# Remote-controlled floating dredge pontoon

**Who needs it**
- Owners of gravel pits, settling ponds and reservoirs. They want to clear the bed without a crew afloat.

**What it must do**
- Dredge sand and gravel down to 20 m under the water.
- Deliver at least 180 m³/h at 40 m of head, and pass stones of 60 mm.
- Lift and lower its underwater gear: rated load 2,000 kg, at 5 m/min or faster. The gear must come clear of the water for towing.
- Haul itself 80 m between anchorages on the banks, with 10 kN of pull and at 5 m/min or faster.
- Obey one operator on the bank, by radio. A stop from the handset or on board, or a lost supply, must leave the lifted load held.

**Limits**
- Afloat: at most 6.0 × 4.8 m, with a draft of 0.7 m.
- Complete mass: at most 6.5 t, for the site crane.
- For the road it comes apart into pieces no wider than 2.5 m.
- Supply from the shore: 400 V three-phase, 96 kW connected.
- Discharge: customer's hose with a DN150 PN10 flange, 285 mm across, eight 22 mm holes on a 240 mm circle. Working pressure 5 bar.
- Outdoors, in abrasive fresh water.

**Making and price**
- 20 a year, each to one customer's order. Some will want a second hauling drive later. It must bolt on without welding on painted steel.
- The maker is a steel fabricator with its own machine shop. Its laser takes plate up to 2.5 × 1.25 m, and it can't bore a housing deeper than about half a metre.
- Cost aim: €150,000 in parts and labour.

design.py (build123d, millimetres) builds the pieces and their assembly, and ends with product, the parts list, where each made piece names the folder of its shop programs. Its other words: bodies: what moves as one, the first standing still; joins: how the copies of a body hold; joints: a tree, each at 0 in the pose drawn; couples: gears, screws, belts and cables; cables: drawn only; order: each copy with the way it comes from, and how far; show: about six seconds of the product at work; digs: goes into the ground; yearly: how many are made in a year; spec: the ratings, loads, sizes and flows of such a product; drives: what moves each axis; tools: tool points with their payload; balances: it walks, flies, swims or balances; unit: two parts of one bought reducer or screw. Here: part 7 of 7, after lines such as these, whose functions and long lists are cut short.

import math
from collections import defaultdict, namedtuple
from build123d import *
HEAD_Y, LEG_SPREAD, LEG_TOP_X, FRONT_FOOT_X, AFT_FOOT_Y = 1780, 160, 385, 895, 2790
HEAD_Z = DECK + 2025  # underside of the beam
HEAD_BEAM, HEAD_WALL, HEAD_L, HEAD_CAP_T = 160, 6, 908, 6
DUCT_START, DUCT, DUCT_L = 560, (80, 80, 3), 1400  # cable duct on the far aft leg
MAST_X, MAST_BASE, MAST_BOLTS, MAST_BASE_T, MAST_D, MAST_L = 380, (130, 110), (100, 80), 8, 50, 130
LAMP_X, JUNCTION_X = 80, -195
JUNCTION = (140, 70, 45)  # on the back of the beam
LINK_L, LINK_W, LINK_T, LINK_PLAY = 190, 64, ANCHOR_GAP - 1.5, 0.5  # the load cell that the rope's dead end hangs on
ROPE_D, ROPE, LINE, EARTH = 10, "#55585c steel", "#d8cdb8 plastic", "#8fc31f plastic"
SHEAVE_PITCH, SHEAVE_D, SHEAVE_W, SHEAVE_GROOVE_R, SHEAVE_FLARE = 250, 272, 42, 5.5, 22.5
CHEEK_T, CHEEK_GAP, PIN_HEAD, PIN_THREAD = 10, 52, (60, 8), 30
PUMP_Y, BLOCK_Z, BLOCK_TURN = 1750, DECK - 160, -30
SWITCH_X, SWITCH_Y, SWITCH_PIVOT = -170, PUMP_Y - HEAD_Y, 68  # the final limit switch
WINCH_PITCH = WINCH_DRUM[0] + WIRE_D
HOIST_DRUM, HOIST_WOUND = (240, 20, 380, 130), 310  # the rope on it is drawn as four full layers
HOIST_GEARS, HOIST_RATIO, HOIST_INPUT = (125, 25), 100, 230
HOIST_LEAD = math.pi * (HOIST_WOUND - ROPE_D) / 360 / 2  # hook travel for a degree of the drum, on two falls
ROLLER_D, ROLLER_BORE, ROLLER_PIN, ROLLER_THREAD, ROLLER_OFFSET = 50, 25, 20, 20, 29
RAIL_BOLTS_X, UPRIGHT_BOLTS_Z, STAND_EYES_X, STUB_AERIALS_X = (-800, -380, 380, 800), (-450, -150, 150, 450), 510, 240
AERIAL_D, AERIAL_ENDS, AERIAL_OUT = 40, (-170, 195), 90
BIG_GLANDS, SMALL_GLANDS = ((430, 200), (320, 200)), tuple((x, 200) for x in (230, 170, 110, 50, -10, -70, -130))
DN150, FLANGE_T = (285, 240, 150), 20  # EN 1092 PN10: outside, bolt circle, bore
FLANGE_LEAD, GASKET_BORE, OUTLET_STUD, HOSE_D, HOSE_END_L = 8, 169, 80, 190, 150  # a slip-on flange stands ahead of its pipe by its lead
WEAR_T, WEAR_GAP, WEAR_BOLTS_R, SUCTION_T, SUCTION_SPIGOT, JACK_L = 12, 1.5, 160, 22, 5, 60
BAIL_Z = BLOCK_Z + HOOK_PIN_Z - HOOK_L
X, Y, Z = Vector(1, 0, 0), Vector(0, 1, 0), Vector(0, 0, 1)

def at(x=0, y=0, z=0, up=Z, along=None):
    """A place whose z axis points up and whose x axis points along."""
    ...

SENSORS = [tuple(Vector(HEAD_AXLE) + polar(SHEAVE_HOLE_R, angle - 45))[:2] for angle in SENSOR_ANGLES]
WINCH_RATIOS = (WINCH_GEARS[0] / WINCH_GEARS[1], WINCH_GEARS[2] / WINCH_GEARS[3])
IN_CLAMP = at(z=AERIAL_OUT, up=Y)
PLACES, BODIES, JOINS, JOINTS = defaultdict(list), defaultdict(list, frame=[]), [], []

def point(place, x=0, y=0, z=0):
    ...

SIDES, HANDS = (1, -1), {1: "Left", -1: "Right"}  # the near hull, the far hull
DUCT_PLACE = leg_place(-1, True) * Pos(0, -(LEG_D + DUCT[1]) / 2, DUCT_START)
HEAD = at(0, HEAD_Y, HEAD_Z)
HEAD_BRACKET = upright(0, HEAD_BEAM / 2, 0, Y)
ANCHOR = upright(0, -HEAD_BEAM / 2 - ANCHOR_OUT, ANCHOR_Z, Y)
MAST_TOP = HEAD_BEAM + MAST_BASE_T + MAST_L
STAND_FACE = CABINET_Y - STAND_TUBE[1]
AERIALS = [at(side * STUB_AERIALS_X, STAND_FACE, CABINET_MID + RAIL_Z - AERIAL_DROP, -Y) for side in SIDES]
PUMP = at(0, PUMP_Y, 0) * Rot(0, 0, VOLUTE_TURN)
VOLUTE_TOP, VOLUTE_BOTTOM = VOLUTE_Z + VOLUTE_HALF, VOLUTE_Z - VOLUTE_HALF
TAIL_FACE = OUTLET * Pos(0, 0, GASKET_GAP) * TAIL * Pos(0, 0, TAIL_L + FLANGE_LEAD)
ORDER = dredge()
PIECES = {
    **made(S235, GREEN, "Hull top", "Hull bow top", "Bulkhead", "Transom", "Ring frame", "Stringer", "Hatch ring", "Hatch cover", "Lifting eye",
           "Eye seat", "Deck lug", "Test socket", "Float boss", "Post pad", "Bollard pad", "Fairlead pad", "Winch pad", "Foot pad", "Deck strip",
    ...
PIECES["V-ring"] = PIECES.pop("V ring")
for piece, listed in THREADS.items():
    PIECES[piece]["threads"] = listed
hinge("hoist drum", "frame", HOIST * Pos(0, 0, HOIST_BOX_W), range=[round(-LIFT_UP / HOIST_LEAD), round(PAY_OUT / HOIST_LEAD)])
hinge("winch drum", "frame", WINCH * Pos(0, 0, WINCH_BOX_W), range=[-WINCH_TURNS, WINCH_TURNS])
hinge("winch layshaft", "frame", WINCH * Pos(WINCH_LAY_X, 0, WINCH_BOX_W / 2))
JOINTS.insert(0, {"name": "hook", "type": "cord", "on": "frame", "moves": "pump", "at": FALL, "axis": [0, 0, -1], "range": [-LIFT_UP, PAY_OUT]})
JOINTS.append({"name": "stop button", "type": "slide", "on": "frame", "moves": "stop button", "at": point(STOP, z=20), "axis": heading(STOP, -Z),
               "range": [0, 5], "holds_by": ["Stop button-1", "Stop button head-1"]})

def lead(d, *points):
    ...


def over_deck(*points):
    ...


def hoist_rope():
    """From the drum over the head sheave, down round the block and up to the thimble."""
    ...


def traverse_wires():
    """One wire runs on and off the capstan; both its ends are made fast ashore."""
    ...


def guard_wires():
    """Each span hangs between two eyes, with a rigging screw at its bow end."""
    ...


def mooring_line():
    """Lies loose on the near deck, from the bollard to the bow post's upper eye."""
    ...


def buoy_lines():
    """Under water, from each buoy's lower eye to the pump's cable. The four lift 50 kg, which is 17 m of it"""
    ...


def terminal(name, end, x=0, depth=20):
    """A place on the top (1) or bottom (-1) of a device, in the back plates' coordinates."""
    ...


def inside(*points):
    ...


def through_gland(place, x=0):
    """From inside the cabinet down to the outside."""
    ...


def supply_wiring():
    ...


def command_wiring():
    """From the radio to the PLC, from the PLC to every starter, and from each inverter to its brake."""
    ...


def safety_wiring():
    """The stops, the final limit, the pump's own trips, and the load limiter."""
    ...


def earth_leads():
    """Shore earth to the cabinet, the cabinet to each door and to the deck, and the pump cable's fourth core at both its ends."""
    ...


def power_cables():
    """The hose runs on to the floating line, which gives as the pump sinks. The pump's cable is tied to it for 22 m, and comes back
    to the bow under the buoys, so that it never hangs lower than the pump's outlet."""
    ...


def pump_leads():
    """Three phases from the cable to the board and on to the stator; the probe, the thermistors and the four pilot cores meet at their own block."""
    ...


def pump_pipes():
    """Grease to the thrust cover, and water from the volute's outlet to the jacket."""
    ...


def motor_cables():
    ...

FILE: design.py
def head_cables():
    """The aerials' leads climb the cabinet's face; the others go up the duct to the head."""
    wires, face = [], STAND_FACE - 10
    for side, aerial, gland_at in zip(SIDES, AERIALS, SMALL_GLANDS[3:]):
        for k in (-1, 1):
            x = side * 35 + k * 8
            wires.append(lead(7, *inside(terminal("Modem", -1, side * 9 + k * 4, 50), (790, -215, 100), (640, -330, 130), (150, -400 + 8 * k, 175)), *through_gland(gland_at, 4 * k),
                              *over_deck((x + 40, 3090, 630), (x + 20, face, 710), (x + 10, face + 20, 900), (x, face + 35, 1400), (x, face + 5, 1660),
                                         (x + side * 70, face - 30, 1670), (side * (STUB_AERIALS_X - 60), face - 65, 1520)),
                              point(aerial * IN_CLAMP, 5 * k, 0, AERIAL_ENDS[0])))
    rear, port = HEAD_BEAM / 2 + 25, HEAD_BEAM / 2 - JUNCTION[1] / 2

    def up_the_duct(gland_at, x):
        return [*through_gland(gland_at), *over_deck((gland_at[0] - 40, 3060, 690), (-400 + x, 2900, 660), (-500, 2720 + x, 400)),
                *[point(DUCT_PLACE, x, 0, z) for z in (-90, 0, DUCT_L / 2, DUCT_L, DUCT_L + 50)], (-440 + x, HEAD_Y + 220, HEAD_Z - 70), (-380 + x, HEAD_Y + 200, HEAD_Z + 20)]

    def aloft(*points):
        return [point(HEAD, *p) for p in points]

    box_top, box_end = port + JUNCTION[1], JUNCTION_X + JUNCTION[0] / 2
    wires += [lead(14, *inside(terminal("Terminal strip", -1, -30, 28), (640, -280, 80), (80, -370, 150)), *up_the_duct(SMALL_GLANDS[5], 12),
                   *aloft((-290, 190, 22), (JUNCTION_X - 33, rear + 55, 26), (JUNCTION_X - 30, rear + 15, 22), (JUNCTION_X - 30, rear, port))),
              lead(10, *inside(terminal("Radio receiver", -1, -50, 40), (190, 40, 110), (120, -250, 150)), *up_the_duct(SMALL_GLANDS[6], -12),
                   *aloft((-MAST_X, 130, 170), (-MAST_X, 70, MAST_TOP), (-MAST_X, 26, MAST_TOP + 26))),
              lead(8, *aloft((JUNCTION_X - 20, rear, box_top), (JUNCTION_X - 15, 100, 170), (-130, 60, 188), (60, 55, 178), (240, 50, 180),
                             (MAST_X - 70, 30, 230), (MAST_X - 40, 0, MAST_TOP + 20), (MAST_X - 13, 0, MAST_TOP + 40))),
              lead(7, *aloft((JUNCTION_X + 20, rear, box_top), (JUNCTION_X + 40, 70, 215), (-50, 20, 190), (LAMP_X - 12, 0, 200))),
              lead(6, *aloft((JUNCTION_X + 10, rear, port), (JUNCTION_X + 12, rear - 5, -20), (SWITCH_X, 45, -45), (SWITCH_X, SWITCH_Y + 20, -40))),
              lead(6, *aloft((JUNCTION_X + 40, rear, port), (JUNCTION_X + 50, rear - 5, -15), (-80, 30, -30), (-15, -70, -25)),
                   *[("load cell", *point(HEAD * ANCHOR, LINK_W / 2 + x, -2 * LINK_L / 3)) for x in (35, 14)])]
    for k, (x, y) in enumerate(SENSORS):
        tail = HEAD * HEAD_BRACKET * at(x, y, -CHEEK_GAP / 2 - CHEEK_T - 52, -Z)
        wires.append(lead(5, *aloft((box_end - 25 - 15 * k, HEAD_BEAM / 2 + JUNCTION[2], 70), (box_end - 30 - 15 * k, 220, 50)), point(tail, z=45), point(tail)))
    return wires


# Rails: 400 V three-phase and earth from the shore, 175 A, by the shore cable to the terminals, through the leakage transformer to the isolator
#   and main breaker. The 10 A breaker also feeds the control transformer, 230 V 1.1 A for the contactor's coil alone, and the rail power supply:
#   24 V 10 A, of which 5 A are used, to the radio receiver, and looped along the rail to the relays, PLC, modem and terminal strip;
#   heater, fan, load limiter and probe relay take theirs from the strip.
# Earth: 35 mm2 from the terminals to the cabinet and on to the deck, 6 mm2 to each door, and a core in every motor's cable;
#   the pump's 70 mm2 ends in a lug under its own M10 screw in the end shield.
# Commands: handset, whip antenna, coaxial lead, radio receiver, RS-485 to the PLC. After a stop nothing runs until the handset starts it anew.
#   Outputs, 12 of 16: hoist up and down, winch ahead and astern, coupling relay, soft starter, fault reset, four tiers, floodlight; two analogue speeds.
#   Inputs, 16 of 24: two depth pulses, three cams, overload, slack rope, three drives' faults, and safety, limit, probe, phase, leakage and coupling relays.
# Pump motor, 158 A: contactor and soft starter, pump cable 4 x 70 with four pilot cores, terminal board and its links, stator leads.
#   The PLC's output drives only the coupling relay, whose contact puts 230 V on the contactor's coil.
#   Moisture probe and winding thermistors: pilot block, pilot cores, terminal strip, probe relay.
#   The probe, phase and leakage relays lie in series with the coupling relay's coil: they stop the pump, and leave hoist and winch to bring it in.
#   Leakage that lasts 0.4 s after the pump is off trips the main breaker, by the relay's second stage.
# Brakes: each inverter's brake-control relay switches the coil of its own brake relay, and the PLC has no part in it. A brake opens once its motor
#   has torque, and closes whenever the inverter stops, for a limit, a fault, safe torque off or the handset.
# Hoist motor, 8.3 A, and its brake: 16 A breaker, hoist inverter (13 A) and a brake relay, hoist cable 7 x 2.5; lowering heats the brake resistor.
#   Load cell: junction box, head cable, terminal strip, load limiter. Over 2,200 kg it breaks the hoist's up line and both of the winch's run lines,
#   until the hook is lowered; under 300 kg it breaks the down line.
#   Drum switch: its own cable to the terminal strip. One cam is the working top, which zeroes the depth count; two break the up line at the top,
#   and the down line with five turns left on the drum.
# Winch motor, 3.5 A, and its brake: 10 A breaker, winch inverter (5.5 A) and a brake relay, winch cable 7 x 1.5 with its coupler.
#   It is steered by sight and runs only while the handset's lever is held.
# Depth sensors: junction box, head cable, terminal strip, depth board, PLC inputs.
# Signal tower and floodlight: PLC outputs, the same head cable. Stub aerials: two leads each to the modem.
# Safety loop, on two channels: stop button and radio stop. The safety relay breaks the coupling relay's coil circuit, both inverters'
#   safe torque off and the brake relays' supply, without the PLC.
# Final limit switch (head cable, terminal strip): one contact drops the limit relay, which breaks the hoist's safe torque off and its brake's supply;
#   the other breaks the up line. The handset's key, through the receiver's key relay, bridges only the first, so that the hook can only be lowered off it.
CABLES = [*hoist_rope(), *traverse_wires(), *guard_wires(), mooring_line(), *buoy_lines(), *power_cables(), *pump_leads(), *pump_pipes(), *motor_cables(),
          *head_cables(), *supply_wiring(), *command_wiring(), *safety_wiring(), *earth_leads()]


def hoisting(drum):
    """The rope turns both sheaves; the block's sees half of it."""
    turn = round(drum * (HOIST_WOUND - ROPE_D) / SHEAVE_PITCH)
    return {"hoist drum": drum, "head sheave": turn, "block sheave": -turn / 2}


def traversing(drum):
    turn = drum * WINCH_PITCH / ROLLER_D
    return {"winch drum": drum, "bow level roller 1": -turn, "stern level roller 1": turn}


product = {
    "name": "Remote-controlled dredge pontoon",
    "yearly": 20,
    "pieces": PIECES,
    "bodies": dict(BODIES),
    "joins": JOINS,
    "joints": JOINTS,
    "couples": [
        # The rope has two falls, and each of its layers changes the ratio by 6 percent; this is the fourth layer's
        {"follows": "hook", "drive": "hoist drum", "ratio": HOIST_LEAD, "drum": "Hoist barrel-1"},
        {"follows": "hoist rotor", "drive": "hoist drum", "ratio": HOIST_RATIO, "between": ["Hoist rotor-1", "Hoist wheel-1"], "unit": True},
        {"follows": "winch layshaft", "drive": "winch drum", "ratio": -WINCH_RATIOS[0], "between": ["Winch layshaft-1", "Winch wheel-1"], "unit": True},
        {"follows": "winch rotor", "drive": "winch layshaft", "ratio": -WINCH_RATIOS[1], "between": ["Winch rotor-1", "Winch layshaft-1"], "unit": True}],
    "drives": [
        {"joint": "hoist drum", "by": ["Hoist stator-1", "Hoist rotor-1"], "rated": 1900, "peak": 2850, "speed": 86, "brake": True},
        {"joint": "winch drum", "by": ["Winch stator-1", "Winch rotor-1"], "rated": 1000, "peak": 1600, "speed": 80, "brake": True},
        {"joint": "pump shaft", "by": ["Pump stator-1", "Pump rotor-1"], "rated": 590, "peak": 1200, "speed": 8700}],
    "tools": [{"on": "Bail-1", "at": [0, PUMP_Y, BAIL_Z], "payload_kg": 900}],  # with the pump itself, about the hook's 2,000 kg
    "balances": True,
    "digs": BODIES["pump"] + BODIES["pump shaft"] + BODIES["block sheave"],
    "cables": CABLES,
    "order": ORDER,
    "show": [
        {"move": hoisting(-1290), "seconds": 2},
        {"move": {**traversing(360), "pump shaft": 720}, "seconds": 1.5},
        {"move": {**hoisting(0), "pump shaft": 2160}, "seconds": 2},
        {"move": {"pump shaft": 3600, **traversing(0)}, "seconds": 1.5}],
    "spec": {
        "grams": 5500000, "size": [5300, 4300, None], "volts": 400, "watts": 96000, "hot": {"Heater-1": 70},
        "mates": [["Tail flange-1", f"PCD {DN150[1]}"]],
        "loads": [{"on": "Hook-1", "newtons": 19600, "way": [0, 0, -1]}, {"joint": "winch drum", "newton_metres": 1000}, {"in": "Volute-1", "bar": 5}],
        "flows": [{"of": "water", "bar": 5, "in": point(PUMP, 80, 0, VOLUTE_BOTTOM - SUCTION_T / 2), "bore": 60,
                   "out": point(PUMP * TAIL_FACE, z=HOSE_END_L - 10)}]},
}
